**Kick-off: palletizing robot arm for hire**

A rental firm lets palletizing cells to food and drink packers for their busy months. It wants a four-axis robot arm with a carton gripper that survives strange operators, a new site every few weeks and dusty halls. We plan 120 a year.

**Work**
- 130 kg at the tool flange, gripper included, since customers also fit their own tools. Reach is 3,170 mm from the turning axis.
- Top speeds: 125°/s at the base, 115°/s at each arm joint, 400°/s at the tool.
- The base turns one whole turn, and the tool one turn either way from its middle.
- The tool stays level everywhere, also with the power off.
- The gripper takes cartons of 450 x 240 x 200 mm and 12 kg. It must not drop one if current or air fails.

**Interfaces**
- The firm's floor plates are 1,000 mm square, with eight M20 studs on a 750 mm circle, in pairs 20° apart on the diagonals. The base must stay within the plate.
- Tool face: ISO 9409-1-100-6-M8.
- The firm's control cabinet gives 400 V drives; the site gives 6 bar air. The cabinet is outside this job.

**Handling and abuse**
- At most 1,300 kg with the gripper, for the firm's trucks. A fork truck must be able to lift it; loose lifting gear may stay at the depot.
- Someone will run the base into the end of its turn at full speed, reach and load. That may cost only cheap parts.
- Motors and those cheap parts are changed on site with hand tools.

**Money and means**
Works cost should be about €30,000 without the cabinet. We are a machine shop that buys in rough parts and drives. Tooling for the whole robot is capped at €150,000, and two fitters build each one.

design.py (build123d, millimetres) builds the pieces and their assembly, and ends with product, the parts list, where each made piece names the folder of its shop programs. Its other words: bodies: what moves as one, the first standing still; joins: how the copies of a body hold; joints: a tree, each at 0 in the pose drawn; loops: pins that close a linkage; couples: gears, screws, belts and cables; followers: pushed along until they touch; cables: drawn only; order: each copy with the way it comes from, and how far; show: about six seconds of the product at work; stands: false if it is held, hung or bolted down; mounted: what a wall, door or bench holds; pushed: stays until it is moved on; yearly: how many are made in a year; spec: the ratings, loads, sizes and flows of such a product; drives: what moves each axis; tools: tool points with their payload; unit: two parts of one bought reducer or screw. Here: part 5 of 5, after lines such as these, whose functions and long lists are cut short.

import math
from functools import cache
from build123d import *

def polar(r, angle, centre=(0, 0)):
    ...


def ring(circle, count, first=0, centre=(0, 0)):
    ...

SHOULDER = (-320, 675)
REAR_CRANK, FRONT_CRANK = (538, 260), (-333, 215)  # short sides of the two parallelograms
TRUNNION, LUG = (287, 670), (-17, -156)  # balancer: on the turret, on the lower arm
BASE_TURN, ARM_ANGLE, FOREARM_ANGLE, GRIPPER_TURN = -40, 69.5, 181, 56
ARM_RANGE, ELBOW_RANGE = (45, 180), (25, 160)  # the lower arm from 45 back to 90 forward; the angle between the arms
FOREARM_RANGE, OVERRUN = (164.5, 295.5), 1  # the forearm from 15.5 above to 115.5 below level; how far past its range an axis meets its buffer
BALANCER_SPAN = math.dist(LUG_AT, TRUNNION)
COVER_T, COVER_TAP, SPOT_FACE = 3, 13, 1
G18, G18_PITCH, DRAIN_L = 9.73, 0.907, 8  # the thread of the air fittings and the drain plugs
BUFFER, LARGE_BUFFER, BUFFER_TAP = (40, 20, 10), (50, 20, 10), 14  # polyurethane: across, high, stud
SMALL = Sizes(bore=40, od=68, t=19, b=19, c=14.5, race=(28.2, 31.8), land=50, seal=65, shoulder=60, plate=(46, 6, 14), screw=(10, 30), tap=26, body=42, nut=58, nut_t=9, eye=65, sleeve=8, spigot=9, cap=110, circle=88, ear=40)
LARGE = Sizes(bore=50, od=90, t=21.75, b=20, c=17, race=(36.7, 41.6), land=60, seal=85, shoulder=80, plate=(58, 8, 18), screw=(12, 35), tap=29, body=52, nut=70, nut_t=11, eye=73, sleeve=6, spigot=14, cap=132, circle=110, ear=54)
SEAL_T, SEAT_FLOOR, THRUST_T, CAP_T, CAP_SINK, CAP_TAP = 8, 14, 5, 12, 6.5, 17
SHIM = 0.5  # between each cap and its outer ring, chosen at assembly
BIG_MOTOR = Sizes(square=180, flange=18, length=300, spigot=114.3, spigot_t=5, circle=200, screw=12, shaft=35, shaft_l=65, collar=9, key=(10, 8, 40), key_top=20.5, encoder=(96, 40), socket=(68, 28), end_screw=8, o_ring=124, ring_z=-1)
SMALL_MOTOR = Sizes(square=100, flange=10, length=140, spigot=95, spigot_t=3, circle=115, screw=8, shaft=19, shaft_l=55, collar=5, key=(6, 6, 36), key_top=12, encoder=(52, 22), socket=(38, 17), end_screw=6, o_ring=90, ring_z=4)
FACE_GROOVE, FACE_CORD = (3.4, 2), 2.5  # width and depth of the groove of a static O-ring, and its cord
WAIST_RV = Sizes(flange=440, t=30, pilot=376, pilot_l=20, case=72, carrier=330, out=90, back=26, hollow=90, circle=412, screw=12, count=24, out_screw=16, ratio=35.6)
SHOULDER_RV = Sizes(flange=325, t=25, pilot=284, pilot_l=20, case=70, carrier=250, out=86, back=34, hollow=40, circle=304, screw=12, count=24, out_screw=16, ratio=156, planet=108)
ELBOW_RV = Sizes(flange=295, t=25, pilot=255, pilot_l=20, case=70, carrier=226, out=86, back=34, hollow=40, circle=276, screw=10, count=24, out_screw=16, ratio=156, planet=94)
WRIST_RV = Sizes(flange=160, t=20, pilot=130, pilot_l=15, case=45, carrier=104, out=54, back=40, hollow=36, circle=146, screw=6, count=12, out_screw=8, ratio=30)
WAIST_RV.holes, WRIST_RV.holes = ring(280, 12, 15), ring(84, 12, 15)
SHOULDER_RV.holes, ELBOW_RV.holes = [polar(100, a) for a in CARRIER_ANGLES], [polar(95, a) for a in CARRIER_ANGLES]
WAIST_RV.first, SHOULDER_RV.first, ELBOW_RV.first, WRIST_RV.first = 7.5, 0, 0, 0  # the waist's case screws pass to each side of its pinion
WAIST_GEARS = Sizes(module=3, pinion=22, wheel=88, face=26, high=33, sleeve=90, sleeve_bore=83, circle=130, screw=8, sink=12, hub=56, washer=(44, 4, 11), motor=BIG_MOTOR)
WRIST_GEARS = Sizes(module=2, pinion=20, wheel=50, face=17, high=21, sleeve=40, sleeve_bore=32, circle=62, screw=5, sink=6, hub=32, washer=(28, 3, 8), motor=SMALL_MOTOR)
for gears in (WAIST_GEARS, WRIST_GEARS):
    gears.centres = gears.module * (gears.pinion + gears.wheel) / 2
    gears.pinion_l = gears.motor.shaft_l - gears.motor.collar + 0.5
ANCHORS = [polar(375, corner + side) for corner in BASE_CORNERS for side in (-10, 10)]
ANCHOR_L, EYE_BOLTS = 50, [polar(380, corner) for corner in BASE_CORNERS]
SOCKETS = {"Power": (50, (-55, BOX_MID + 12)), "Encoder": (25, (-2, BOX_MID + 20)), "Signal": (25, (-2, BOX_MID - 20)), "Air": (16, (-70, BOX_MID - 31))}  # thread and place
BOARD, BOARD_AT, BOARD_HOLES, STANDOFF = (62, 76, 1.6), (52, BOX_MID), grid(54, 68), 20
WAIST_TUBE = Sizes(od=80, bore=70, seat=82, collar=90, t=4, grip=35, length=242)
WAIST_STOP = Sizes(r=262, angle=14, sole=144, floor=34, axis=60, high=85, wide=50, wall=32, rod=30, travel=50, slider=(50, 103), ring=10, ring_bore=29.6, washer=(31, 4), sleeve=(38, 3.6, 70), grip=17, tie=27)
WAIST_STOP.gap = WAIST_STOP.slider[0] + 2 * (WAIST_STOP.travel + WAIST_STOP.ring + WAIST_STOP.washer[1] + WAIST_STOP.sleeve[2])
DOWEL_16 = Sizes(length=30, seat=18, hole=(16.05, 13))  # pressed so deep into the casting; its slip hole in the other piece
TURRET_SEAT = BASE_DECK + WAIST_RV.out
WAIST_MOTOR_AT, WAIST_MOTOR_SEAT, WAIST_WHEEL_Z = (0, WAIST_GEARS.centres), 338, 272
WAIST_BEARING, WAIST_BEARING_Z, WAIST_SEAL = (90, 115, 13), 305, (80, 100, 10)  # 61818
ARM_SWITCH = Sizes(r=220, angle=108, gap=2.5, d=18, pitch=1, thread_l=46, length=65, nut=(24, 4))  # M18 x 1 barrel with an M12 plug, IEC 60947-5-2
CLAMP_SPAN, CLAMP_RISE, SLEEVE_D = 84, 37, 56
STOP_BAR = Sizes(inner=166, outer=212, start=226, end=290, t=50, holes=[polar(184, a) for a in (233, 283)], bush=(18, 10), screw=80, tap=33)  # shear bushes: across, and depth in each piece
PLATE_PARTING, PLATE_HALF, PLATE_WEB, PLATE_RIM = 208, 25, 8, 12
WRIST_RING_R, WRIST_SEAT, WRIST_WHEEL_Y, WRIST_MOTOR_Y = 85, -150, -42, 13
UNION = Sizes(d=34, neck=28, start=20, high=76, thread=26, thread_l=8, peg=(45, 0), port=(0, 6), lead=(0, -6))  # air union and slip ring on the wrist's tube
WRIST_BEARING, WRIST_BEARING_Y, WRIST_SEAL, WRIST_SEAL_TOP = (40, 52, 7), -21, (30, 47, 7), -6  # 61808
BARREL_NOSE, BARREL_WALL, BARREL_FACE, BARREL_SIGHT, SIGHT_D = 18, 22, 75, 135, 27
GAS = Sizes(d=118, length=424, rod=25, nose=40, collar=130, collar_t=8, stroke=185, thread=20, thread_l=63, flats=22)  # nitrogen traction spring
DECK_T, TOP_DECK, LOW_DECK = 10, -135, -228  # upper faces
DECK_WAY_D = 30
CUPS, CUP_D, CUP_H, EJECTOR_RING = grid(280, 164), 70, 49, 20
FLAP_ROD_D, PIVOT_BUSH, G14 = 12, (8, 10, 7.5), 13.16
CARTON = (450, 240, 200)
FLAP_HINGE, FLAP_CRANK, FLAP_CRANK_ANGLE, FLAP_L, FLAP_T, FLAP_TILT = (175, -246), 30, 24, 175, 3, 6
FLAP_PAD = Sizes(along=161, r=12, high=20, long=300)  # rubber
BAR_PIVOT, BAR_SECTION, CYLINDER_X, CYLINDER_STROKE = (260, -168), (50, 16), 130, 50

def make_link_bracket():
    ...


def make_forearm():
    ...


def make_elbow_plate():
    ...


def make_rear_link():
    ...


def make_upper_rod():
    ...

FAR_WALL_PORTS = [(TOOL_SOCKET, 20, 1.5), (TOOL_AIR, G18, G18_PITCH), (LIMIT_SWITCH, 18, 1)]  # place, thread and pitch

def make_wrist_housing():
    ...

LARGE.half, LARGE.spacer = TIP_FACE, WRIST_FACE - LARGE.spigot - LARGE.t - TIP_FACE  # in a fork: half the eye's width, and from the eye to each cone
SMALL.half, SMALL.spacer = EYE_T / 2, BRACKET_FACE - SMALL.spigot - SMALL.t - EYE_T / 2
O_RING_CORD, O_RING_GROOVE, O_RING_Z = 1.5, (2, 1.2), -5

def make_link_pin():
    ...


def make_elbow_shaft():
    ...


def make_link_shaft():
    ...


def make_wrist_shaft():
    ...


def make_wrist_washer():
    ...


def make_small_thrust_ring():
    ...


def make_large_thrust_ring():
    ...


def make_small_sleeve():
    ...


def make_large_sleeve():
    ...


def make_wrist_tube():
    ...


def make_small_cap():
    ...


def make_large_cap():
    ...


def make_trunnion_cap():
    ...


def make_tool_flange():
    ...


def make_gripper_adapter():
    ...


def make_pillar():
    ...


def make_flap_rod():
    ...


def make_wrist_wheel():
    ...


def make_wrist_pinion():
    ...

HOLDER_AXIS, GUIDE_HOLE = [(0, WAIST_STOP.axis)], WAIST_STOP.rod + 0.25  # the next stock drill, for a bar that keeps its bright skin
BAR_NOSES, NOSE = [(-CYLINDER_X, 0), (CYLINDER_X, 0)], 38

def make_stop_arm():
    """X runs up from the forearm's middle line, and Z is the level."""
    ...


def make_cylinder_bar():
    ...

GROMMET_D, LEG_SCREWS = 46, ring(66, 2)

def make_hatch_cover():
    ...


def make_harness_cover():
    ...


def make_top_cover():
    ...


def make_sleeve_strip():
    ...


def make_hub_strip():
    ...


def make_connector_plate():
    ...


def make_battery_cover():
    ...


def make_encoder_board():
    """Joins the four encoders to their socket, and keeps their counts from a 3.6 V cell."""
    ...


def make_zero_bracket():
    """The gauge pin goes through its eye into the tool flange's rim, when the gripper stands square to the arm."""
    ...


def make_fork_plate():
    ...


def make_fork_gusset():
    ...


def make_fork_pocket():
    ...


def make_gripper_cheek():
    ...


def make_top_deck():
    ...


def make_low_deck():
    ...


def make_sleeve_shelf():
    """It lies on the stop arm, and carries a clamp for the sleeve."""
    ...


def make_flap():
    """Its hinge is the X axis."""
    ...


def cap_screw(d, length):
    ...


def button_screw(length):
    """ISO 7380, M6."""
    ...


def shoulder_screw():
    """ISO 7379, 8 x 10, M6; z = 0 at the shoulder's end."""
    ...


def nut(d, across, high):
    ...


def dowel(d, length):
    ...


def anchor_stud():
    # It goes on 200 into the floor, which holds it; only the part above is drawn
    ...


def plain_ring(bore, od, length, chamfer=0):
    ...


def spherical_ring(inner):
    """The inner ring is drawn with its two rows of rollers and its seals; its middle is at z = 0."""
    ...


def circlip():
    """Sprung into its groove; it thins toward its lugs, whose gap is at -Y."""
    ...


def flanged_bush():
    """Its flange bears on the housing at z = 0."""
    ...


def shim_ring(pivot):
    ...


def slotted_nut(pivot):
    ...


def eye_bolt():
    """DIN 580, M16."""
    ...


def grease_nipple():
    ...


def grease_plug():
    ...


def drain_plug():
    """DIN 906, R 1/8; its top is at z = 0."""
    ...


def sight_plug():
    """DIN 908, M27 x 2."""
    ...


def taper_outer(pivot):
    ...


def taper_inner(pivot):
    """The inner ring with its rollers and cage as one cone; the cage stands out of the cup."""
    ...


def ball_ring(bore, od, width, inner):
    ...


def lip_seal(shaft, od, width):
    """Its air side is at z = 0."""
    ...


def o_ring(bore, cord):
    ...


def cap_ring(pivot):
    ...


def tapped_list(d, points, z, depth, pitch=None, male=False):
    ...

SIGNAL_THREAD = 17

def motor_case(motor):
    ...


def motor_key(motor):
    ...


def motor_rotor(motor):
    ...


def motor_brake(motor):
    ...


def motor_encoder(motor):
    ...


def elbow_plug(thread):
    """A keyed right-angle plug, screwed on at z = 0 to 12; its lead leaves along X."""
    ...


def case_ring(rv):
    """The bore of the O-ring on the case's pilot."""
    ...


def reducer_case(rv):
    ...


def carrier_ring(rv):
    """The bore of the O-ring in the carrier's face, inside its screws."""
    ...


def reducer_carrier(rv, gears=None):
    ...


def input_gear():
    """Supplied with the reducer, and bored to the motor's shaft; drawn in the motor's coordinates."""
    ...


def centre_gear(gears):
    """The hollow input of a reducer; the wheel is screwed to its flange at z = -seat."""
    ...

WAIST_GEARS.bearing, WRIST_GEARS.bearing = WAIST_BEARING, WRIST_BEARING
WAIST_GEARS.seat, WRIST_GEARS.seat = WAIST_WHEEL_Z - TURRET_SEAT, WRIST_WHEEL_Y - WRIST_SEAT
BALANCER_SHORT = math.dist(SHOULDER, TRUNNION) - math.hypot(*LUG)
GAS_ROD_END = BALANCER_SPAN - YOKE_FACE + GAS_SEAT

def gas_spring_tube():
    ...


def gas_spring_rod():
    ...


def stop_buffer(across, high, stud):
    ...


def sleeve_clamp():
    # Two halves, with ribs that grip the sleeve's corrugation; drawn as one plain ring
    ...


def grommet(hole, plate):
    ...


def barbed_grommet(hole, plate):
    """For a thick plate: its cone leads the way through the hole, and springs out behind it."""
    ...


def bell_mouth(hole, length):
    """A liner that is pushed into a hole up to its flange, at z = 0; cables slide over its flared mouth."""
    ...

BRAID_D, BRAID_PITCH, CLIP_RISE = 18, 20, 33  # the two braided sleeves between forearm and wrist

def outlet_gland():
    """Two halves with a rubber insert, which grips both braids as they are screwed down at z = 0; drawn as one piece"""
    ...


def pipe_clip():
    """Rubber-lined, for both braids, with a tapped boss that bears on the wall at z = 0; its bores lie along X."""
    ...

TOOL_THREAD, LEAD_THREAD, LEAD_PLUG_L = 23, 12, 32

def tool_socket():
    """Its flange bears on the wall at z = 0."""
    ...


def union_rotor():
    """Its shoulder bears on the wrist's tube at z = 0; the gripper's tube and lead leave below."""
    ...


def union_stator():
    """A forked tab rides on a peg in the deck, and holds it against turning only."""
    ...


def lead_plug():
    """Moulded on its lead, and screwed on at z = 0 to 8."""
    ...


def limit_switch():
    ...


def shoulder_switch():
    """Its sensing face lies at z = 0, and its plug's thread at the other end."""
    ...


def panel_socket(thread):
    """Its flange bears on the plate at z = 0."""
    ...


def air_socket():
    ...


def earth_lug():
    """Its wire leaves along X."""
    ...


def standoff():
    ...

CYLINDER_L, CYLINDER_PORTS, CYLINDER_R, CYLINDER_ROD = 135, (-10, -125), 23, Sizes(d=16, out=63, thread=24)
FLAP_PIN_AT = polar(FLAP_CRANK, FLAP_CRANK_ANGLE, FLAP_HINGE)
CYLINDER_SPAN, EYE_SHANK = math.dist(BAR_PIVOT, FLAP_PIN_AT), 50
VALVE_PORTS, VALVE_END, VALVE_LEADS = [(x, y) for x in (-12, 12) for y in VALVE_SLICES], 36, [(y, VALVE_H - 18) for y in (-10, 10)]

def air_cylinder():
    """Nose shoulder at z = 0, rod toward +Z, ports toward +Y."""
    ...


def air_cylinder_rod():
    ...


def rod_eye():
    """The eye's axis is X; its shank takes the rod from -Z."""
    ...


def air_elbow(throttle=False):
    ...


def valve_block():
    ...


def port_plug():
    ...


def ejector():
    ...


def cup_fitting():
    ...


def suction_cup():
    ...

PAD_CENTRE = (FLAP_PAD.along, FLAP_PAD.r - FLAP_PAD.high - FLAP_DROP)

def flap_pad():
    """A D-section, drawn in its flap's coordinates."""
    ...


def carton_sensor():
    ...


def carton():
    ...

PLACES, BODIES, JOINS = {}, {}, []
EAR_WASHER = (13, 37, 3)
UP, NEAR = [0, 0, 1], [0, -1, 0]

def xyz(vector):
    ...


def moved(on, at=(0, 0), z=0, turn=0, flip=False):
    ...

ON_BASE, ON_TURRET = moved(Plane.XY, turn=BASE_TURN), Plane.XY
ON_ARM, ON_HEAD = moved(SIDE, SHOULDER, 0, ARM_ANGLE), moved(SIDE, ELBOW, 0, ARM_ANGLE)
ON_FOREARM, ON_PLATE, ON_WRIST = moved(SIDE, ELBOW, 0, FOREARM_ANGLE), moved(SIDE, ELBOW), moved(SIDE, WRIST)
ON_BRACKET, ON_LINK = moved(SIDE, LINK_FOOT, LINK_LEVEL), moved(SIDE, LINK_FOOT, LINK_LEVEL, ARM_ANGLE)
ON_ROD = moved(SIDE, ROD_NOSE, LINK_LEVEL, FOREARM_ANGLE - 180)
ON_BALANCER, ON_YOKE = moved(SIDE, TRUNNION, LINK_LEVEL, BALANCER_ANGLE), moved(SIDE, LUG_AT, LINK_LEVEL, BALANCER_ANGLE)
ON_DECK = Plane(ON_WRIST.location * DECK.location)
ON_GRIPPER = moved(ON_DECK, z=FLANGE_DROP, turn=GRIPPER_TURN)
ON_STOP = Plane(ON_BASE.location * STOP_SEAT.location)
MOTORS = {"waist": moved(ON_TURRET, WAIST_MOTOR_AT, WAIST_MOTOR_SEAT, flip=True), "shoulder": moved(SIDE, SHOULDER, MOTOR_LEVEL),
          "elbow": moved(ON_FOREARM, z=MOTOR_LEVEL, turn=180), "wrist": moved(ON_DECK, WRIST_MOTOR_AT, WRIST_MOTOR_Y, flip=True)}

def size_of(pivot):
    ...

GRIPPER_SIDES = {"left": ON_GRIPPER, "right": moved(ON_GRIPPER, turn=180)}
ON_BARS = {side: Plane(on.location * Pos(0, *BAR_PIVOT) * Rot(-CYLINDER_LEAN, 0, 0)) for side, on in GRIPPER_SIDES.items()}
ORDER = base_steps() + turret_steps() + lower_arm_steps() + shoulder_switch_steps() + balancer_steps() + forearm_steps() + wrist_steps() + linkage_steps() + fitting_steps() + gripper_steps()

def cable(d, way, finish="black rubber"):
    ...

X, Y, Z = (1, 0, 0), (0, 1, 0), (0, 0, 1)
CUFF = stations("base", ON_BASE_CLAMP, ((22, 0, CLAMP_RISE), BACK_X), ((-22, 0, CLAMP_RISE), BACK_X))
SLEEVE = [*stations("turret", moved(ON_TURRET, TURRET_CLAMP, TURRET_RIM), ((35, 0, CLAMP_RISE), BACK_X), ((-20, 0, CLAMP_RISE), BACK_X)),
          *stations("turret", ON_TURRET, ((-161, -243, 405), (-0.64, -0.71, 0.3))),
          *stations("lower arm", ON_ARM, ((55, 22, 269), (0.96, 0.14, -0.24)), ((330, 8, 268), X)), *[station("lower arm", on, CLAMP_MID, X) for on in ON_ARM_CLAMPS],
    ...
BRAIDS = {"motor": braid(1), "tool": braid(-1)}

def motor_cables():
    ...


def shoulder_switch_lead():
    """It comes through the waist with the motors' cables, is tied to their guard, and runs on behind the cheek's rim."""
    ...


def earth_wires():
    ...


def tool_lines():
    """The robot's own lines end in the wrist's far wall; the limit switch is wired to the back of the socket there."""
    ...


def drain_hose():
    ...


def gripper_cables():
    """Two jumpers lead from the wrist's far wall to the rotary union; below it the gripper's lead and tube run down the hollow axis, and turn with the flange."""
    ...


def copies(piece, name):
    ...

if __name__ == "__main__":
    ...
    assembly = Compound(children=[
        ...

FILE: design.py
        *copies(make_trunnion_cap(), "Trunnion cap"),  # Trunnion cap
        *copies(make_large_cap(), "Large cap"),  # Large cap
        *copies(make_forearm(), "Forearm"),  # Forearm
        *copies(make_hatch_cover(), "Hatch cover"),  # Hatch cover
        *copies(make_harness_cover(), "Harness cover"),  # Harness cover
        *copies(make_top_cover(), "Top cover"),  # Top cover
        *copies(make_hub_strip(), "Hub strip"),  # Hub strip
        *copies(make_elbow_shaft(), "Elbow shaft"),  # Elbow shaft
        *copies(make_wrist_housing(), "Wrist housing"),  # Wrist housing
        *copies(make_link_pin(), "Link pin"),  # Link pin
        *copies(make_wrist_wheel(), "Wrist wheel"),  # Wrist wheel
        *copies(make_tool_flange(), "Tool flange"),  # Tool flange
        *copies(make_wrist_tube(), "Wrist tube"),  # Wrist tube
        *copies(make_zero_bracket(), "Zero bracket"),  # Zero bracket
        *copies(make_wrist_pinion(), "Wrist pinion"),  # Wrist pinion
        *copies(make_wrist_washer(), "Wrist washer"),  # Wrist washer
        *copies(make_wrist_shaft(), "Wrist shaft"),  # Wrist shaft
        *copies(make_upper_rod(), "Upper rod"),  # Upper rod
        *copies(make_rear_link(), "Rear link"),  # Rear link
        *copies(make_link_bracket(), "Link bracket"),  # Link bracket
        *copies(make_link_shaft(), "Link shaft"),  # Link shaft
        *copies(make_small_cap(), "Small cap"),  # Small cap
        *copies(make_small_sleeve(), "Small sleeve"),  # Small sleeve
        *copies(make_elbow_plate(), "Elbow plate"),  # Elbow plate
        *copies(make_large_sleeve(), "Large sleeve"),  # Large sleeve
        *copies(make_small_thrust_ring(), "Small thrust ring"),  # Small thrust ring
        *copies(make_large_thrust_ring(), "Large thrust ring"),  # Large thrust ring
        *copies(make_stop_arm(), "Stop arm"),  # Stop arm
        *copies(make_sleeve_shelf(), "Sleeve shelf"),  # Sleeve shelf
        *copies(make_sleeve_strip(), "Sleeve strip"),  # Sleeve strip
        *copies(make_connector_plate(), "Connector plate"),  # Connector plate
        *copies(make_battery_cover(), "Battery cover"),  # Battery cover
        *copies(make_encoder_board(), "Encoder board"),  # Encoder board
        *copies(make_fork_plate(), "Fork plate"),  # Fork plate
        *copies(make_fork_pocket(), "Fork pocket"),  # Fork pocket
        *copies(make_fork_gusset(), "Fork gusset"),  # Fork gusset
        *copies(make_low_deck(), "Low deck"),  # Low deck
        *copies(make_gripper_adapter(), "Gripper adapter"),  # Gripper adapter
        *copies(make_pillar(), "Pillar"),  # Pillar
        *copies(make_top_deck(), "Top deck"),  # Top deck
        *copies(make_cylinder_bar(), "Cylinder bar"),  # Cylinder bar
        *copies(make_flap_rod(), "Flap rod"),  # Flap rod
        *copies(make_flap(), "Flap"),  # Flap
        *copies(make_gripper_cheek(), "Gripper cheek"),  # Gripper cheek
        *copies(earth_lug(), "Earth lug"),  # Earth lug
        *copies(button_screw(12), "Button screw"),  # Button screw
        *copies(eye_bolt(), "Eye bolt"),  # Eye bolt
        *copies(anchor_stud(), "Anchor stud"),  # Anchor stud
        *copies(nut(20, 30, 18), "Anchor nut"),  # Anchor nut
        *copies(lip_seal(*WAIST_SEAL), "Waist seal"),  # Waist seal
        *copies(reducer_case(WAIST_RV), "Waist reducer case"),  # Waist reducer case
        *copies(reducer_carrier(WAIST_RV, WAIST_GEARS), "Waist reducer carrier"),  # Waist reducer carrier
        *copies(centre_gear(WAIST_GEARS), "Waist centre gear"),  # Waist centre gear
        *copies(o_ring(case_ring(WAIST_RV), FACE_CORD), "Waist case ring"),  # Waist case ring
        *copies(ball_ring(*WAIST_BEARING, inner=False), "Waist bearing outer ring"),  # Waist bearing outer ring
        *copies(ball_ring(*WAIST_BEARING, inner=True), "Waist bearing inner ring"),  # Waist bearing inner ring
        *copies(o_ring(carrier_ring(WAIST_RV), FACE_CORD), "Waist carrier ring"),  # Waist carrier ring
        *copies(grease_nipple(), "Grease nipple"),  # Grease nipple
        *copies(grease_plug(), "Grease plug"),  # Grease plug
        *copies(motor_case(BIG_MOTOR), "Large motor case"),  # Large motor case
        *copies(motor_brake(BIG_MOTOR), "Large motor brake"),  # Large motor brake
        *copies(motor_encoder(BIG_MOTOR), "Large motor encoder"),  # Large motor encoder
        *copies(motor_rotor(BIG_MOTOR), "Large motor rotor"),  # Large motor rotor
        *copies(motor_key(BIG_MOTOR), "Large motor key"),  # Large motor key
        *copies(o_ring(BIG_MOTOR.o_ring, FACE_CORD), "Large motor ring"),  # Large motor ring
        *copies(elbow_plug(BIG_MOTOR.socket[1]), "Large power plug"),  # Large power plug
        *copies(elbow_plug(SIGNAL_THREAD), "Encoder plug"),  # Encoder plug
        *copies(reducer_case(SHOULDER_RV), "Shoulder reducer case"),  # Shoulder reducer case
        *copies(reducer_carrier(SHOULDER_RV), "Shoulder reducer carrier"),  # Shoulder reducer carrier
        *copies(o_ring(case_ring(SHOULDER_RV), FACE_CORD), "Shoulder case ring"),  # Shoulder case ring
        *copies(o_ring(carrier_ring(SHOULDER_RV), FACE_CORD), "Shoulder carrier ring"),  # Shoulder carrier ring
        *copies(lip_seal(LARGE.land, LARGE.seal, SEAL_T), "Large pivot seal"),  # Large pivot seal
        *copies(input_gear(), "Shoulder input gear"),  # Shoulder input gear
        *copies(sleeve_clamp(), "Sleeve clamp"),  # Sleeve clamp
        *copies(stop_buffer(*BUFFER), "Buffer"),  # Buffer
        *copies(stop_buffer(*LARGE_BUFFER), "Large buffer"),  # Large buffer
        *copies(plain_ring(WAIST_STOP.ring_bore, WAIST_STOP.wide, WAIST_STOP.ring, 1), "Ring buffer"),  # Ring buffer
        *copies(plain_ring(WAIST_STOP.washer[0], WAIST_STOP.wide, WAIST_STOP.washer[1]), "Buffer washer"),  # Buffer washer
        *copies(plain_ring(13, STOP_BAR.bush[0], 2 * STOP_BAR.bush[1], 0.8), "Shear bush"),  # Shear bush
        *copies(dowel(16, DOWEL_16.length), "Stop dowel"),  # Stop dowel
        *copies(plain_ring(*EAR_WASHER), "Ear washer"),  # Ear washer
        *copies(drain_plug(), "Drain plug"),  # Drain plug
        *copies(air_elbow(), "Drain elbow"),  # Drain elbow
        *copies(bell_mouth(WAIST_TUBE.bore, 20), "Tube liner"),  # Tube liner
        *copies(outlet_gland(), "Outlet gland"),  # Outlet gland
        *copies(pipe_clip(), "Pipe clip"),  # Pipe clip
        *copies(tool_socket(), "Tool socket"),  # Tool socket
        *copies(union_rotor(), "Union rotor"),  # Union rotor
        *copies(union_stator(), "Union stator"),  # Union stator
        *copies(elbow_plug(TOOL_THREAD), "Tool plug"),  # Tool plug
        *copies(lead_plug(), "Lead plug"),  # Lead plug
        *copies(limit_switch(), "Limit switch"),  # Limit switch
        *copies(shoulder_switch(), "Shoulder limit switch"),  # Shoulder limit switch
        *copies(nut(ARM_SWITCH.d, *ARM_SWITCH.nut), "Switch nut"),  # Switch nut
        *copies(sight_plug(), "Sight plug"),  # Sight plug
        *copies(nut(20, 30, 18), "Yoke nut"),  # Yoke nut
        *copies(spherical_ring(inner=False), "Yoke bearing outer ring"),  # Yoke bearing outer ring
        *copies(spherical_ring(inner=True), "Yoke bearing inner ring"),  # Yoke bearing inner ring
        *copies(circlip(), "Yoke circlip"),  # Yoke circlip
        *copies(gas_spring_tube(), "Gas spring tube"),  # Gas spring tube
        *copies(gas_spring_rod(), "Gas spring rod"),  # Gas spring rod
        *copies(lip_seal(LARGE.land, LARGE.od, SEAL_T), "Large ear seal"),  # Large ear seal
        *copies(taper_outer(LARGE), "Large bearing cup"),  # Large bearing cup
        *copies(taper_inner(LARGE), "Large bearing cone"),  # Large bearing cone
        *copies(shim_ring(LARGE), "Large shim"),  # Large shim
        *copies(o_ring(cap_ring(LARGE), O_RING_CORD), "Large cap ring"),  # Large cap ring
        *copies(reducer_case(ELBOW_RV), "Elbow reducer case"),  # Elbow reducer case
        *copies(reducer_carrier(ELBOW_RV), "Elbow reducer carrier"),  # Elbow reducer carrier
        *copies(o_ring(case_ring(ELBOW_RV), FACE_CORD), "Elbow case ring"),  # Elbow case ring
        *copies(o_ring(carrier_ring(ELBOW_RV), FACE_CORD), "Elbow carrier ring"),  # Elbow carrier ring
        *copies(grommet(GROMMET_D, COVER_T), "Grommet"),  # Grommet
        *copies(nut(6, 10, 7), "Lock nut"),  # Lock nut
        *copies(input_gear(), "Elbow input gear"),  # Elbow input gear
        *copies(lip_seal(*WRIST_SEAL), "Wrist seal"),  # Wrist seal
        *copies(reducer_case(WRIST_RV), "Wrist reducer case"),  # Wrist reducer case
        *copies(reducer_carrier(WRIST_RV, WRIST_GEARS), "Wrist reducer carrier"),  # Wrist reducer carrier
        *copies(centre_gear(WRIST_GEARS), "Wrist centre gear"),  # Wrist centre gear
        *copies(o_ring(case_ring(WRIST_RV), FACE_CORD), "Wrist case ring"),  # Wrist case ring
        *copies(ball_ring(*WRIST_BEARING, inner=False), "Wrist bearing outer ring"),  # Wrist bearing outer ring
        *copies(ball_ring(*WRIST_BEARING, inner=True), "Wrist bearing inner ring"),  # Wrist bearing inner ring
        *copies(o_ring(carrier_ring(WRIST_RV), FACE_CORD), "Wrist carrier ring"),  # Wrist carrier ring
        *copies(motor_case(SMALL_MOTOR), "Small motor case"),  # Small motor case
        *copies(motor_brake(SMALL_MOTOR), "Small motor brake"),  # Small motor brake
        *copies(motor_encoder(SMALL_MOTOR), "Small motor encoder"),  # Small motor encoder
        *copies(motor_rotor(SMALL_MOTOR), "Small motor rotor"),  # Small motor rotor
        *copies(motor_key(SMALL_MOTOR), "Small motor key"),  # Small motor key
        *copies(o_ring(SMALL_MOTOR.o_ring, FACE_CORD), "Small motor ring"),  # Small motor ring
        *copies(elbow_plug(SMALL_MOTOR.socket[1]), "Small power plug"),  # Small power plug
        *copies(dowel(10, 24), "Dowel 10x24"),  # Dowel 10x24
        *copies(lip_seal(SMALL.land, SMALL.od, SEAL_T), "Small ear seal"),  # Small ear seal
        *copies(taper_outer(SMALL), "Small bearing cup"),  # Small bearing cup
        *copies(taper_inner(SMALL), "Small bearing cone"),  # Small bearing cone
        *copies(shim_ring(SMALL), "Small shim"),  # Small shim
        *copies(o_ring(cap_ring(SMALL), O_RING_CORD), "Small cap ring"),  # Small cap ring
        *copies(lip_seal(SMALL.land, SMALL.seal, SEAL_T), "Small pivot seal"),  # Small pivot seal
        *copies(slotted_nut(SMALL), "Small slotted nut"),  # Small slotted nut
        *copies(slotted_nut(LARGE), "Large slotted nut"),  # Large slotted nut
        *copies(dowel(6, 18), "Earth stud"),  # Earth stud
        *copies(panel_socket(SOCKETS["Power"][0]), "Power socket"),  # Power socket
        *copies(nut(50, 55, 5), "Socket nut M50"),  # Socket nut M50
        *copies(panel_socket(SOCKETS["Encoder"][0]), "Encoder socket"),  # Encoder socket
        *copies(nut(25, 30, 5), "Socket nut M25"),  # Socket nut M25
        *copies(panel_socket(SOCKETS["Signal"][0]), "Signal socket"),  # Signal socket
        *copies(air_socket(), "Air socket"),  # Air socket
        *copies(nut(16, 19, 5), "Socket nut M16"),  # Socket nut M16
        *copies(nut(6, 10, 5.2), "Earth nut"),  # Earth nut
        *copies(standoff(), "Standoff"),  # Standoff
        *copies(o_ring(EJECTOR_RING, FACE_CORD), "Ejector ring"),  # Ejector ring
        *copies(ejector(), "Ejector"),  # Ejector
        *copies(carton_sensor(), "Carton sensor"),  # Carton sensor
        *copies(cup_fitting(), "Cup fitting"),  # Cup fitting
        *copies(suction_cup(), "Suction cup"),  # Suction cup
        *copies(barbed_grommet(DECK_WAY_D, DECK_T), "Deck grommet"),  # Deck grommet
        *copies(valve_block(), "Valve block"),  # Valve block
        *copies(port_plug(), "Port plug"),  # Port plug
        *copies(dowel(8, 20), "Dowel 8x20"),  # Dowel 8x20
        *copies(air_cylinder(), "Cylinder"),  # Cylinder
        *copies(air_cylinder_rod(), "Cylinder rod"),  # Cylinder rod
        *copies(nut(NOSE, 46, 8), "Cylinder nut"),  # Cylinder nut
        *copies(air_elbow(), "Air elbow"),  # Air elbow
        *copies(air_elbow(throttle=True), "Flow control"),  # Flow control
        *copies(flap_pad(), "Flap pad"),  # Flap pad
        *copies(nut(12, 18, 6), "Rod nut"),  # Rod nut
        *copies(rod_eye(), "Rod eye"),  # Rod eye
        *copies(flanged_bush(), "Pivot bush"),  # Pivot bush

        *copies(shoulder_screw(), "Pivot screw"),  # Pivot screw
        *copies(carton(), "Carton"),  # Carton
        *copies(cap_screw(3, 6), "Screw M3x6"),  # Screw M3x6
        *copies(cap_screw(4, 12), "Screw M4x12"),  # Screw M4x12
        *copies(cap_screw(5, 16), "Screw M5x16"),  # Screw M5x16
        *copies(cap_screw(5, 20), "Screw M5x20"),  # Screw M5x20
        *copies(cap_screw(6, 16), "Screw M6x16"),  # Screw M6x16
        *copies(cap_screw(6, 20), "Screw M6x20"),  # Screw M6x20
        *copies(cap_screw(6, 35), "Screw M6x35"),  # Screw M6x35
        *copies(cap_screw(6, 50), "Screw M6x50"),  # Screw M6x50
        *copies(cap_screw(8, 20), "Screw M8x20"),  # Screw M8x20
        *copies(cap_screw(8, 25), "Screw M8x25"),  # Screw M8x25
        *copies(cap_screw(8, 30), "Screw M8x30"),  # Screw M8x30
        *copies(cap_screw(8, 40), "Screw M8x40"),  # Screw M8x40
        *copies(cap_screw(10, 30), "Screw M10x30"),  # Screw M10x30
        *copies(cap_screw(10, 35), "Screw M10x35"),  # Screw M10x35
        *copies(cap_screw(10, 50), "Screw M10x50"),  # Screw M10x50
        *copies(cap_screw(12, 20), "Screw M12x20"),  # Screw M12x20
        *copies(cap_screw(12, 30), "Screw M12x30"),  # Screw M12x30
        *copies(cap_screw(12, 35), "Screw M12x35"),  # Screw M12x35
        *copies(cap_screw(12, 40), "Screw M12x40"),  # Screw M12x40
        *copies(cap_screw(12, 45), "Screw M12x45"),  # Screw M12x45
        *copies(cap_screw(12, 50), "Screw M12x50"),  # Screw M12x50
        *copies(cap_screw(12, 60), "Screw M12x60"),  # Screw M12x60
        *copies(cap_screw(12, 80), "Screw M12x80"),  # Screw M12x80
        *copies(cap_screw(12, 110), "Screw M12x110"),  # Screw M12x110
        *copies(cap_screw(16, 45), "Screw M16x45"),  # Screw M16x45
        *copies(cap_screw(16, 50), "Screw M16x50"),  # Screw M16x50
        *copies(cap_screw(16, 55), "Screw M16x55"),  # Screw M16x55
        *copies(cap_screw(16, 60), "Screw M16x60"),  # Screw M16x60
        *copies(cap_screw(20, 45), "Screw M20x45"),  # Screw M20x45
    ])

CREAM, BLACK, YELLOW, BLACKENED, BRIGHT, ALUMINIUM = "#e9e4c8 paint", "#1c1c1e paint", "#f0a800 paint", "blackened steel", "ground steel", "aluminium"
MADE = [("ductile iron", CREAM, ["Base", "Turret", "Link bracket", "Lower arm", "Elbow plate", "Rear link", "Upper rod", "Balancer housing"]),
        ("aluminium A356", CREAM, ["Forearm", "Wrist housing"]),  # solution treated, quenched and aged to T6 before machining: 165 MPa to yield
        ("alloy steel 42CrMo4", BRIGHT, ["Link pin", "Link shaft", "Wrist shaft", "Trunnion", "Seal spacer", "Link spacer", "Waist tube", "Wrist tube"]),
        ("alloy steel 42CrMo4", CREAM, ["Elbow shaft"]),
        ("alloy steel 42CrMo4", BLACKENED, ["Yoke pin", "Guide bar", "Waist washer", "Wrist washer", "Small end plate", "Large end plate"]),
        ("case-hardening steel 16MnCr5", BRIGHT, ["Waist wheel", "Waist pinion", "Wrist wheel", "Wrist pinion"]),
        ("steel C45", BLACKENED, ["Small cap", "Large cap", "Trunnion cap", "Yoke", "Stop bar", "Stop arm", "Waist dog", "Stop holder", "Stop slider", "Tool flange"]),
        ("steel C45", CREAM, ["Stop block"]),
        ("steel C45", BRIGHT, ["Small sleeve", "Large sleeve", "Small thrust ring", "Large thrust ring", "Yoke spacer"]),
        ("mild steel S235", BLACK, ["Hatch cover", "Harness cover", "Top cover", "Leg cover", "Sleeve strip", "Hub strip", "Sleeve shelf", "Cable guard", "Connector plate", "Battery cover", "Flap"]),
        ("mild steel S235", BLACKENED, ["Zero bracket", "Crush sleeve"]),
        ("mild steel S235", CREAM, ["Balancer lid"]),
        ("mild steel S235", YELLOW, ["Fork plate", "Fork pocket", "Fork gusset"]),
        ("alloy steel 42CrMo4", "nickel", ["Flap rod"]),
        ("aluminium 6061-T6", ALUMINIUM, ["Gripper adapter", "Pillar", "Top deck", "Low deck", "Gripper cheek", "Cylinder bar"]),
        ("FR4", "green plastic", ["Encoder board"])]


def bought(name, material, finish, grams, *threads, **words):
    return {"bought": name, "material": material, "finish": finish, "grams": grams, **({"threads": sum(threads, [])} if threads else {}), **words}


def male(d, z, length, pitch=None, at=(0, 0)):
    return tapped_list(d, [at], z, length, pitch, True)


def female(d, z, length, pitch=None):
    return tapped_list(d, [(0, 0)], z, length, pitch)


def motor_pieces(size, name, motor, grams):
    case, brake, encoder, rotor, key = grams
    return {f"{size} motor case": bought(name, "steel", BLACK, case, male(motor.socket[1], -motor.length, 14, 1, (motor.socket[0], 0))),
            f"{size} motor brake": bought(name, "steel", BLACKENED, brake),
            f"{size} motor encoder": bought(name, "aluminium", "#b3261e plastic", encoder, male(SIGNAL_THREAD, -motor.length - motor.encoder[1], 14, 1)),
            f"{size} motor rotor": bought(name, "steel", BRIGHT, rotor, female(motor.end_screw, motor.shaft_l, 3 * motor.end_screw)),
            f"{size} motor key": bought(name, "steel", BRIGHT, key), f"{size} motor ring": {"bought": f"ORING {motor.o_ring}x{FACE_CORD}"}}


def reducer_pieces(axis, name, rv, grams, gears=None):
    case, carrier, gear = grams
    inlet = {f"{axis} centre gear": bought(name, "steel", BRIGHT, gear, tapped_list(gears.screw, ring(gears.circle, 6), 12 - gears.seat, 12))} if gears else {f"{axis} input gear": bought(name, "steel", BRIGHT, gear)}
    return {f"{axis} reducer case": bought(name, "steel", CREAM if rv is WRIST_RV else BLACKENED, case), **inlet,
            f"{axis} case ring": {"bought": f"ORING {case_ring(rv)}x{FACE_CORD}"}, f"{axis} carrier ring": {"bought": f"ORING {carrier_ring(rv)}x{FACE_CORD}"},
            f"{axis} reducer carrier": bought(name, "steel", BLACKENED, carrier, tapped_list(rv.out_screw, rv.holes, rv.out, 1.75 * rv.out_screw + 2))}


def seal_piece(shaft, od, width, grams):
    return bought(f"rotary shaft seal {shaft} x {od} x {width}, type A, nbr", "rubber NBR", "black rubber", grams)


def pivot_pieces(pivot, number, nut_name, grams):
    size, name = size_of(pivot), f"taper roller bearing {number}, {pivot.bore} x {pivot.od} x {pivot.t}"
    cup, cone, nut_grams = grams
    return {f"{size} bearing cup": bought(name, "bearing steel 100Cr6", BRIGHT, cup), f"{size} bearing cone": bought(name, "bearing steel 100Cr6", BRIGHT, cone),
            f"{size} slotted nut": bought(f"self-locking slotted nut {nut_name}, M{pivot.bore} x 1.5", "steel", BLACKENED, nut_grams, female(pivot.bore, pivot.nut_t, pivot.nut_t, 1.5)),
            f"{size} pivot seal": seal_piece(pivot.land, pivot.seal, SEAL_T, pivot.land // 3), f"{size} ear seal": seal_piece(pivot.land, pivot.od, SEAL_T, pivot.land // 2),
            f"{size} cap ring": {"bought": f"ORING {cap_ring(pivot)}x{O_RING_CORD}"}, f"{size} shim": bought(f"shim ring {pivot.shoulder} x {pivot.od} x {SHIM}, steel", "steel", BRIGHT, pivot.od // 20)}


def socket_pieces(name, title, grams, nut_grams):
    thread = SOCKETS[name][0]
    return {f"{name} socket": bought(title, "brass", "nickel", grams, male(thread, 0, 14, 1.5)), f"Socket nut M{thread}": bought(f"panel nut M{thread} x 1.5", "brass", "nickel", nut_grams, female(thread, 5, 5, 1.5))}


GAS_SPRING, CYLINDER = "nitrogen traction gas spring, 118 x 185 stroke, rear collar, 14 kN", "round air cylinder 40 x 50, cushioned at both ends, nose mounted, 754 N at 6 bar"
ROTARY_UNION = "rotary union with slip ring, 34 across: one 8 mm air passage, 10 bar, and 12 circuits of 2 A, 24 V, 300 rpm"
YOKE_ROLLERS = "sealed spherical roller bearing 2208, 40 x 80 x 28, greased for life, 90 kN"
CUP, WAIST_BALLS, WRIST_BALLS = "bellows suction cup 70 mm, 1.5 folds, silicone, G1/4 male, 130 N", "thin section ball bearing 61818, 90 x 115 x 13", "thin section bearing 40 x 52 x 7, radial, 3.4 kN"
BOUGHT = {
    **{name: {"bought": name.replace("Screw", "ISO4762"), "finish": BLACKENED} for name in PLACES if name.startswith("Screw")},
    **{name: {"bought": name.replace("Dowel", "ISO2338")} for name in PLACES if name.startswith("Dowel")},
    "Button screw": {"bought": "ISO7380 M6x12", "finish": BLACKENED}, "Lock nut": {"bought": "ISO7040 M6"}, "Rod nut": {"bought": "ISO4035 M12x1.25"},
    "Anchor stud": {"bought": f"ROD M20x{ANCHOR_L}", "finish": BLACKENED}, "Anchor nut": {"bought": "ISO4032 M20", "finish": BLACKENED},
    "Earth stud": {"bought": "STUD M6x18"}, "Earth nut": {"bought": "ISO4032 M6"}, "Earth lug": bought("bare ring terminal 6 mm2, M6", "copper, tinned", "tin", 2),
    **motor_pieces("Large", "AC servo motor 5.5 kW, 400 V, 35 N m at 1500 rpm, 88 N m peak, 3000 rpm top, 24 V brake 72 N m, absolute encoder, shaft seal", BIG_MOTOR, (18500, 3200, 400, 7900, 25)),
    **motor_pieces("Small", "AC servo motor 2 kW, 400 V, 6.4 N m at 3000 rpm, 19 N m peak, 5000 rpm top, 24 V brake 8 N m, absolute encoder, shaft seal", SMALL_MOTOR, (4400, 340, 150, 1400, 6)),
    **reducer_pieces("Waist", "hollow cycloidal reducer 440, 35.6 to 1, 4000 N m", WAIST_RV, (31000, 47500, 1500), WAIST_GEARS),
    **reducer_pieces("Shoulder", "cycloidal reducer 325, 156 to 1, 4600 N m", SHOULDER_RV, (17000, 39000, 900)),
    **reducer_pieces("Elbow", "cycloidal reducer 295, 156 to 1, 3700 N m", ELBOW_RV, (13000, 30000, 900)),
    **reducer_pieces("Wrist", "hollow cycloidal reducer 160, 30 to 1, 380 N m", WRIST_RV, (2400, 3600, 800), WRIST_GEARS),
    **pivot_pieces(SMALL, 32008, "KM8", (89, 181, 85)), **pivot_pieces(LARGE, 30210, "KM10", (170, 370, 140)),
    "Waist seal": seal_piece(*WAIST_SEAL, 35), "Wrist seal": seal_piece(*WRIST_SEAL, 10),
    "Waist bearing outer ring": bought(WAIST_BALLS, "bearing steel 100Cr6", BRIGHT, 120), "Waist bearing inner ring": bought(WAIST_BALLS, "bearing steel 100Cr6", BRIGHT, 160),
    "Wrist bearing outer ring": bought(WRIST_BALLS, "bearing steel 100Cr6", BRIGHT, 14), "Wrist bearing inner ring": bought(WRIST_BALLS, "bearing steel 100Cr6", BRIGHT, 19),
    "Gas spring tube": bought(GAS_SPRING, "steel", BLACKENED, 14000), "Gas spring rod": bought(GAS_SPRING, "steel", "chrome", 3400, male(GAS.thread, GAS_ROD_END + GAS.thread_l, 28)),
    "Yoke bearing outer ring": bought(YOKE_ROLLERS, "bearing steel 100Cr6", BRIGHT, 230), "Yoke bearing inner ring": bought(YOKE_ROLLERS, "bearing steel 100Cr6", BRIGHT, 350),
    "Yoke circlip": bought("bore circlip DIN 472 80 x 2.5, groove 83.5 x 2.65", "spring steel", "blackened spring steel", 24),
    "Yoke nut": {"bought": "ISO4032 M20", "finish": BLACKENED}, "Sight plug": bought("collared screw plug M27 x 2, DIN 908", "steel", BLACKENED, 85, male(SIGHT_D, 0, 16, 2)),
    "Ear washer": bought("large washer 13 x 37 x 3, ISO 7093", "steel", BLACKENED, 22), "Shear bush": bought("hardened dowel bush 13 x 18 x 20", "steel", BRIGHT, 19),
    "Stop dowel": bought("hardened dowel pin 16 m6 x 30, steel, ISO 8734", "bearing steel 100Cr6", BRIGHT, 46), "Buffer washer": bought("small washer 31 x 50 x 4, ISO 7092", "steel", BLACKENED, 38),
    "Drain plug": bought("taper socket plug R1/8, DIN 906, with sealant", "steel", BLACKENED, 4, male(G18, 0, DRAIN_L, G18_PITCH)),
    "Drain elbow": bought("push-in elbow R1/8 for 8 mm grease tube, swivelling, with sealant", "brass", "nickel", 24, male(G18, 0, 5, G18_PITCH)),
    "Eye bolt": bought("lifting eye M16, DIN 580", "forged steel C15E", "zinc steel", 273, male(16, 0, 27)),
    "Grease nipple": bought("cone-head grease nipple, M6 x 1", "steel", "zinc steel", 3, male(6, 0, 5.5)), "Grease plug": bought("collared screw plug M6 x 1 with sealing ring", "steel", "zinc steel", 3, male(6, 0, 6)),
    "Buffer": bought("polyurethane stop buffer 40 x 20, 92 Shore A, M10 stud", "TPU", "black rubber", 48, male(BUFFER[2], 0, 10)),
    "Large buffer": bought("polyurethane stop buffer 50 x 20, 92 Shore A, M10 stud", "TPU", "black rubber", 72, male(LARGE_BUFFER[2], 0, 10)),
    "Ring buffer": bought("polyurethane ring buffer 50 x 10, tight on a 30 bar, 92 Shore A", "TPU", "black rubber", 15),
    "Tube liner": bought("bell-mouth cable bush for a 70 mm bore", "TPU", "black plastic", 28), "Outlet gland": bought("split strain-relief gland for two 18 mm braids, 46 mm hole", "PA6", "black plastic", 40),
    "Pipe clip": bought("rubber-lined twin pipe clip 2 x 18 mm with M6 boss", "steel", "zinc steel", 50, female(6, 11, 11)),
    "Tool socket": bought("keyed panel socket M23, 12 poles, M20 mounting thread", "brass", "nickel", 90, male(FAR_WALL_PORTS[0][1], 0, 11, 1.5), male(TOOL_THREAD, 18, 14, 1)),
    "Union rotor": bought(ROTARY_UNION, "aluminium", ALUMINIUM, 70, male(UNION.thread, 0, UNION.thread_l, 1)), "Union stator": bought(ROTARY_UNION, "aluminium", ALUMINIUM, 130),
    "Tool plug": bought("keyed right-angle signal plug M23, 12 poles", "zinc", "nickel", 120, female(TOOL_THREAD, 13, 13, 1)),
    "Lead plug": bought("keyed moulded plug M12, on its lead", "PBT", "black plastic", 12, female(LEAD_THREAD, 8, 8, 1)),
    "Limit switch": bought("inductive safety sensor M18, all metals, 5 mm, 24 V, two outputs", "brass", "nickel", 80, male(18, 0, 50, 1)),
    "Shoulder limit switch": bought("inductive safety sensor M18, flush, range 5 mm, 24 V, two outputs, plug M12", "brass", "nickel", 55,
                                    male(ARM_SWITCH.d, ARM_SWITCH.thread_l, ARM_SWITCH.thread_l, ARM_SWITCH.pitch), male(LEAD_THREAD, ARM_SWITCH.length, 9, 1)),
    "Switch nut": bought("sensor lock nut M18 x 1, 24 across flats, 4 high", "brass", "nickel", 8, female(ARM_SWITCH.d, ARM_SWITCH.nut[1], ARM_SWITCH.nut[1], ARM_SWITCH.pitch)),
    "Large power plug": bought("keyed right-angle power plug M28, 4 + 2 poles, 46 A", "zinc", "nickel", 190, female(BIG_MOTOR.socket[1], 13, 13, 1)),
    "Small power plug": bought("keyed right-angle power plug M17, 4 + 2 poles, 20 A, 630 V", "zinc", "nickel", 60, female(SMALL_MOTOR.socket[1], 13, 13, 1)),
    "Encoder plug": bought("keyed right-angle signal plug M17, 8 poles", "zinc", "nickel", 60, female(SIGNAL_THREAD, 13, 13, 1)),
    **socket_pieces("Power", "keyed panel socket M50 with cable clamp, 9 poles 46 A, 11 poles 20 A and earth, 630 V", 380, 28), **socket_pieces("Air", "bulkhead push-in fitting M16, 8 mm tube, 10 bar", 28, 5),
    **socket_pieces("Encoder", "keyed panel socket M25 with cable clamp, 12 poles", 72, 12), **socket_pieces("Signal", "keyed panel socket M25 with cable clamp, 19 poles", 72, 12),
    "Standoff": bought("male-female hexagon standoff M3 x 20 + 3, 5.5 across flats, brass", "brass", "brass", 4, male(3, 0, COVER_T), female(3, STANDOFF, 7)),
    "Sleeve clamp": bought("conduit clamp for 56 mm robot sleeve", "PA6", "black plastic", 70), "Grommet": bought("rubber grommet 46 x 38, 3 mm plate", "rubber", "black rubber", 9),
    "Deck grommet": bought("push-in rubber grommet 30 x 22, 10 mm plate", "rubber", "black rubber", 8),
    "Cylinder": bought(CYLINDER, "aluminium", ALUMINIUM, 560, male(NOSE, 26, 26, 1.5), [{"male": False, "d": G14, "pitch": 1.337, "from": [0, CYLINDER_R, z], "to": [0, CYLINDER_R - 7.5, z]} for z in CYLINDER_PORTS]),
    "Cylinder rod": bought(CYLINDER, "stainless steel", "chrome", 280, male(12, CYLINDER_ROD.out, CYLINDER_ROD.thread + 1, 1.25)),
    "Cylinder nut": bought("cylinder mounting nut M38 x 1.5, 46 across flats, 8 high", "steel", "zinc steel", 44, female(NOSE, 8, 8, 1.5)),
    "Pivot bush": bought("flanged composite bush 8 x 10 x 7.5, flange 15", "mild steel strip with sintered bronze and PTFE lining", "tin-plated steel", 2),
    "Rod eye": bought("female rod eye M12 x 1.25, bore 12", "steel", "zinc steel", 115, female(12, -28, 22, 1.25)),
    "Air elbow": bought("push-in elbow G1/8, 8 mm tube, swivelling, 10 bar", "PBT", "#1f6fd0 plastic", 14, male(G18, 0, 5, G18_PITCH)),
    "Flow control": bought("one-way flow control elbow G1/4, meter-out, 8 mm tube, swivelling, 10 bar", "PBT", "#1f6fd0 plastic", 30, male(G14, 0, 7, 1.337)),
    "Flap pad": bought("self-adhesive D-section strip 24 x 20, 50 Shore A, 300 long", "rubber NBR", "black rubber", 150),
    "Pivot screw": bought("shoulder screw 8 x 10, M6, ISO 7379, 12.9, with locking patch", "steel", BLACKENED, 11, male(6, 0, 11)),
    "Valve block": bought("valve terminal with bus node: two bistable 5/2 solenoid valves with non-return valves in their supply, two normally open 3/2 solenoid valves, 24 V 1 W, 8 mm push-in ports, 10 bar",
                          "aluminium", "black plastic", 520, [{"male": True, "d": LEAD_THREAD, "pitch": 1, "from": [end * (VALVE_END + 9), y, z], "to": [end * VALVE_END, y, z]} for end in (-1, 1) for y, z in VALVE_LEADS]),
    "Port plug": bought("blanking plug for 8 mm push-in ports", "PA6", "#1f6fd0 plastic", 2),
    "Ejector": bought("vacuum ejector with silencer, non-return valve, 24 V release valve and vacuum switch, 6 bar, 85 % vacuum, 8 mm push-in port", "aluminium", "black plastic", 170),
    "Ejector ring": {"bought": f"ORING {EJECTOR_RING}x{FACE_CORD}"},
    "Cup fitting": bought(CUP, "aluminium", ALUMINIUM, 10, male(G14, 9.5, 9.5, 1.337)), "Suction cup": bought(CUP, "silicone", "#7a9a2e rubber", 32, flexible=True),
    "Carton sensor": bought("diffuse light sensor M18, 24 V, PNP", "brass", "nickel", 60, male(18, 0, 18, 1)),
    "Carton": bought("corrugated carton 450 x 240 x 200", "card", "#a67c5b card", 450, prop=True),
}


def hinge(name, on, moves, at, axis=NEAR, **words):
    return {"name": name, "type": "hinge", "on": on, "moves": moves, "at": xyz(at.origin), "axis": xyz(axis), **words}


def pin(between, at, axis=NEAR):
    return {"between": between, "at": xyz(at.origin), "axis": xyz(axis)}


def drive(joint, motor, rated, peak, speed):
    return {"joint": joint, "by": [motor.replace("*", "case"), motor.replace("*", "rotor")], "rated": rated, "peak": peak, "speed": speed, "brake": True}


def flap_joints(side):
    on, bar = GRIPPER_SIDES[side], ON_BARS[side]
    return [hinge(f"{side} bar", "flange", f"{side} bar", bar, on.x_dir), hinge(f"{side} flap", "flange", f"{side} flap", moved(on, (0, FLAP_HINGE[0]), FLAP_HINGE[1]), on.x_dir),
            {"name": f"{side} cylinders", "type": "slide", "on": f"{side} bar", "moves": f"{side} rods", "at": xyz(bar.origin), "axis": xyz(-bar.z_dir), "range": [0, FLAP_STROKE]}]


# The pads meet the carton with 3.8 of the stroke in hand; the cranks' lever is then 22, so that each flap presses with 200 N
FLAP_SHUT = -math.degrees(math.acos((CARTON[1] / 2 + FLAP_PAD.r - FLAP_HINGE[0]) / math.hypot(*PAD_CENTRE)) + math.atan2(PAD_CENTRE[1], PAD_CENTRE[0]))
FLAP_STROKE = round(math.dist(BAR_PIVOT, polar(FLAP_CRANK, FLAP_CRANK_ANGLE - FLAP_TILT + FLAP_SHUT, FLAP_HINGE)) - CYLINDER_SPAN, 2)
ELBOW_OPEN = ARM_ANGLE + 180 - FOREARM_ANGLE
ARM_MID, ELBOW_MID, FOREARM_MID = (sum(ends) / 2 for ends in (ARM_RANGE, ELBOW_RANGE, FOREARM_RANGE))
BALANCER_LONG = math.dist(TRUNNION, polar(LUG[1], ARM_RANGE[1] + 90, polar(LUG[0], ARM_RANGE[1], SHOULDER)))
FLAPS_SHUT, FLAPS_OPEN = {f"{side} cylinders": FLAP_STROKE for side in GRIPPER_SIDES}, {f"{side} cylinders": 0 for side in GRIPPER_SIDES}

product = {
    "name": "Four-axis palletizing robot with carton gripper",
    "yearly": 120,
    "pieces": {**{name: {"folder": name.lower().replace(" ", "_"), "material": material, "finish": finish} for material, finish, names in MADE for name in names}, **BOUGHT},
    "bodies": BODIES,
    "joins": JOINS,
    "joints": [
        hinge("waist", "base", "turret", ON_TURRET.offset(TURRET_SEAT), UP, range=[BASE_TURN - 180, BASE_TURN + 180]),
        {"name": "waist stop", "type": "slide", "on": "base", "moves": "waist stop", "at": xyz(ON_STOP.from_local_coords((0, *HOLDER_AXIS[0]))), "axis": xyz(ON_STOP.x_dir), "range": [-WAIST_STOP.travel, WAIST_STOP.travel]},
        # The controller also keeps the forearm within its own range. Above it stands the stop arm's buffer, before which the limit switch trips a forearm that comes too fast; below it lies the floor.
        hinge("shoulder", "turret", "lower arm", ON_ARM, range=[angle - ARM_ANGLE for angle in ARM_RANGE], after={"elbow": ARM_MID + 180 - FOREARM_MID - ELBOW_OPEN}),
        hinge("elbow", "lower arm", "forearm", ON_FOREARM, Y, range=[angle - ELBOW_OPEN for angle in ELBOW_RANGE], after={"shoulder": FOREARM_MID + ELBOW_MID - 180 - ARM_ANGLE}),
        hinge("wrist pivot", "forearm", "wrist", ON_WRIST),
        hinge("flange", "wrist", "flange", ON_GRIPPER, UP, range=[-360 - GRIPPER_TURN, 360 - GRIPPER_TURN]),
        hinge("elbow plate", "lower arm", "elbow plate", ON_PLATE.offset(PLATE_PARTING)),
        hinge("rear link", "turret", "rear link", ON_LINK),
        hinge("rod", "elbow plate", "rod", moved(ON_PLATE, FRONT_CRANK, PLATE_PARTING)),
        hinge("trunnions", "turret", "balancer", ON_BALANCER),
        {"name": "balancer", "type": "slide", "on": "balancer", "moves": "yoke", "at": xyz(ON_YOKE.origin), "axis": xyz(-ON_YOKE.x_dir), "range": [BALANCER_SHORT - BALANCER_SPAN, BALANCER_LONG - BALANCER_SPAN]},
        hinge("waist gear", "turret", "waist gear", ON_TURRET.offset(WAIST_WHEEL_Z), UP), hinge("waist rotor", "turret", "waist rotor", MOTORS["waist"], UP),
        hinge("shoulder rotor", "turret", "shoulder rotor", MOTORS["shoulder"]), hinge("elbow rotor", "forearm", "elbow rotor", MOTORS["elbow"], Y),
        hinge("wrist gear", "wrist", "wrist gear", ON_DECK.offset(WRIST_WHEEL_Y), UP), hinge("wrist rotor", "wrist", "wrist rotor", MOTORS["wrist"], UP),
        *flap_joints("left"), *flap_joints("right")],
    "loops": [pin(["rear link", "elbow plate"], moved(ON_PLATE, REAR_CRANK, PLATE_PARTING)), pin(["rod", "wrist"], ON_ROD), pin(["yoke", "lower arm"], ON_YOKE),
              *[pin([f"{side} rods", f"{side} flap"], moved(on, (0, FLAP_PIN_AT[0]), FLAP_PIN_AT[1]), on.x_dir) for side, on in GRIPPER_SIDES.items()]],
    "followers": [{"joint": "waist stop", "between": ["Stop slider-1", "Waist dog-1"], "pushed": True}],
    "couples": [
        {"follows": "waist gear", "drive": "waist", "ratio": -WAIST_RV.ratio, "between": ["Waist centre gear-1", "Waist reducer carrier-1"], "unit": True},
        {"follows": "waist rotor", "drive": "waist gear", "ratio": -WAIST_GEARS.wheel / WAIST_GEARS.pinion, "between": ["Waist pinion-1", "Waist wheel-1"]},
        {"follows": "shoulder rotor", "drive": "shoulder", "ratio": SHOULDER_RV.ratio, "between": ["Shoulder input gear-1", "Shoulder reducer carrier-1"], "unit": True},
        {"follows": "elbow rotor", "drive": "elbow", "ratio": -ELBOW_RV.ratio, "between": ["Elbow input gear-1", "Elbow reducer carrier-1"], "unit": True},
        {"follows": "wrist gear", "drive": "flange", "ratio": WRIST_RV.ratio, "between": ["Wrist centre gear-1", "Wrist reducer carrier-1"], "unit": True},
        {"follows": "wrist rotor", "drive": "wrist gear", "ratio": -WRIST_GEARS.wheel / WRIST_GEARS.pinion, "between": ["Wrist pinion-1", "Wrist wheel-1"]}],
    # Weight and payload ask 2900 N m of the elbow with the forearm level. They ask up to 8500 of the shoulder, where the balancer gives 4400, so that about 4100 are left.
    "drives": [drive("waist", "Large motor *-1", 4000, 7800, 125), drive("shoulder", "Large motor *-2", 4600, 11600, 115), drive("elbow", "Large motor *-3", 3700, 9300, 115),
               drive("flange", "Small motor *-1", 380, 1000, 400),
               *[{"joint": f"{side} cylinders", "by": [f"Cylinder-{k}", f"Cylinder rod-{k}"], "rated": 1300, "peak": 1508, "speed": 150} for side, k in (("left", 1), ("right", 3))]],
    # The payload counts the gripper in. Its cups hold 520 N, and its pads 280 N by friction: a carton of 12 kg weighs 118 N, and pulls aside with 181 N against more than 380 at the waist's full speed.
    "tools": [{"on": "Tool flange-1", "at": xyz(ON_GRIPPER.origin), "payload_kg": 130}],
    # Rails, all from the controller's cabinet, whose stop buttons cut the amplifiers and drop the brakes:
    #   400 V three-phase, power socket: an amplifier and a 4 x 4 + 2 x 1 mm2 cable for each of waist, shoulder and elbow (17 A, 42 A peak);
    #     an amplifier and a 4 x 1.5 + 2 x 0.75 mm2 cable for the wrist (6 A, 18 A peak)
    #   earth, power socket: a core to each motor, and a 6 mm2 wire each to the base's screw and the connector plate's stud
    #   24 V, 4 A, power socket: a brake output for each motor, on the two thin cores of its cable
    #   5 V, 0.6 A, encoder socket: four encoders and their serial pairs, by way of the board, whose fuse guards them and whose cell keeps their counts
    #   24 V, 1.5 A, signal socket: the limit switch's two outputs, and by way of the tool socket and the union's slip ring the valve blocks' supply and bus;
    #     the blocks drive their twelve coils and the four ejectors' release valves, and read four vacuum switches and the carton sensor
    #   24 V, 0.1 A, four more poles of the signal socket: the shoulder's switch, whose two outputs go to the cabinet's safety unit by a 4 x 0.34 mm2 lead. They are on over the track only.
    #     The unit counts the way from the track's end, and cuts as a stop button does if the arm is too fast for it, or if switch and encoder disagree by 2 degrees
    #   air, 6 bar: one 8 mm tube to the wrist's outlet, and the gripper's own on through the union to the valve blocks. Each cylinder has a 5/2 valve, and each ejector a 3/2 valve.
    #     Grip: 3/2 valves open, cylinders out. Release: cylinders in, 3/2 valves shut, release valves open.
    #     Without current the ejectors run on and the flaps stay shut; without air the non-return valves keep the vacuum and the flaps' pressure.
    "cables": [cable(SLEEVE_D, SLEEVE), cable(SLEEVE_D, CUFF), *[cable(BRAID_D, way) for way in BRAIDS.values()], *motor_cables(), *earth_wires(), *tool_lines(), *gripper_cables(), drain_hose(), shoulder_switch_lead()],
    "order": ORDER,
    "show": [{"move": FLAPS_SHUT, "seconds": 0.6}, {"move": {"waist": 70, "shoulder": 20, "elbow": 25, "flange": 60}, "seconds": 1.2},
             {"move": {"waist": 100, "shoulder": 62, "elbow": 32, "flange": 134}, "seconds": 1.3}, {"move": FLAPS_OPEN, "seconds": 0.5},
             {"move": {"waist": 40, "shoulder": 25, "elbow": 35, "flange": 40}, "seconds": 1.2}, {"move": {"waist": 0, "shoulder": 0, "elbow": 0, "flange": 0}, "seconds": 1.2}],
    "spec": {"grams": 1200000,
             "volts": 400, "loads": [{"on": "Tool flange-1", "newtons": 1275}], "mates": [["Tool flange-1", "PCD 100"], ["Base-1", "PCD 750"]],
             "flows": [{"of": "air", "bar": 0.85, "in": xyz((place * Pos(0, 0, 4 - DECK_T - CUP_H)).position), "out": xyz((place * Pos(31, 0, 28)).position), "bore": 5} for place in PLACES["Ejector"]]},  # from each cup to its silencer; "bar" is a vacuum here
    "stands": False,
    "mounted": ["Base-1", *[f"Anchor stud-{k + 1}" for k in range(len(ANCHORS))]],
}
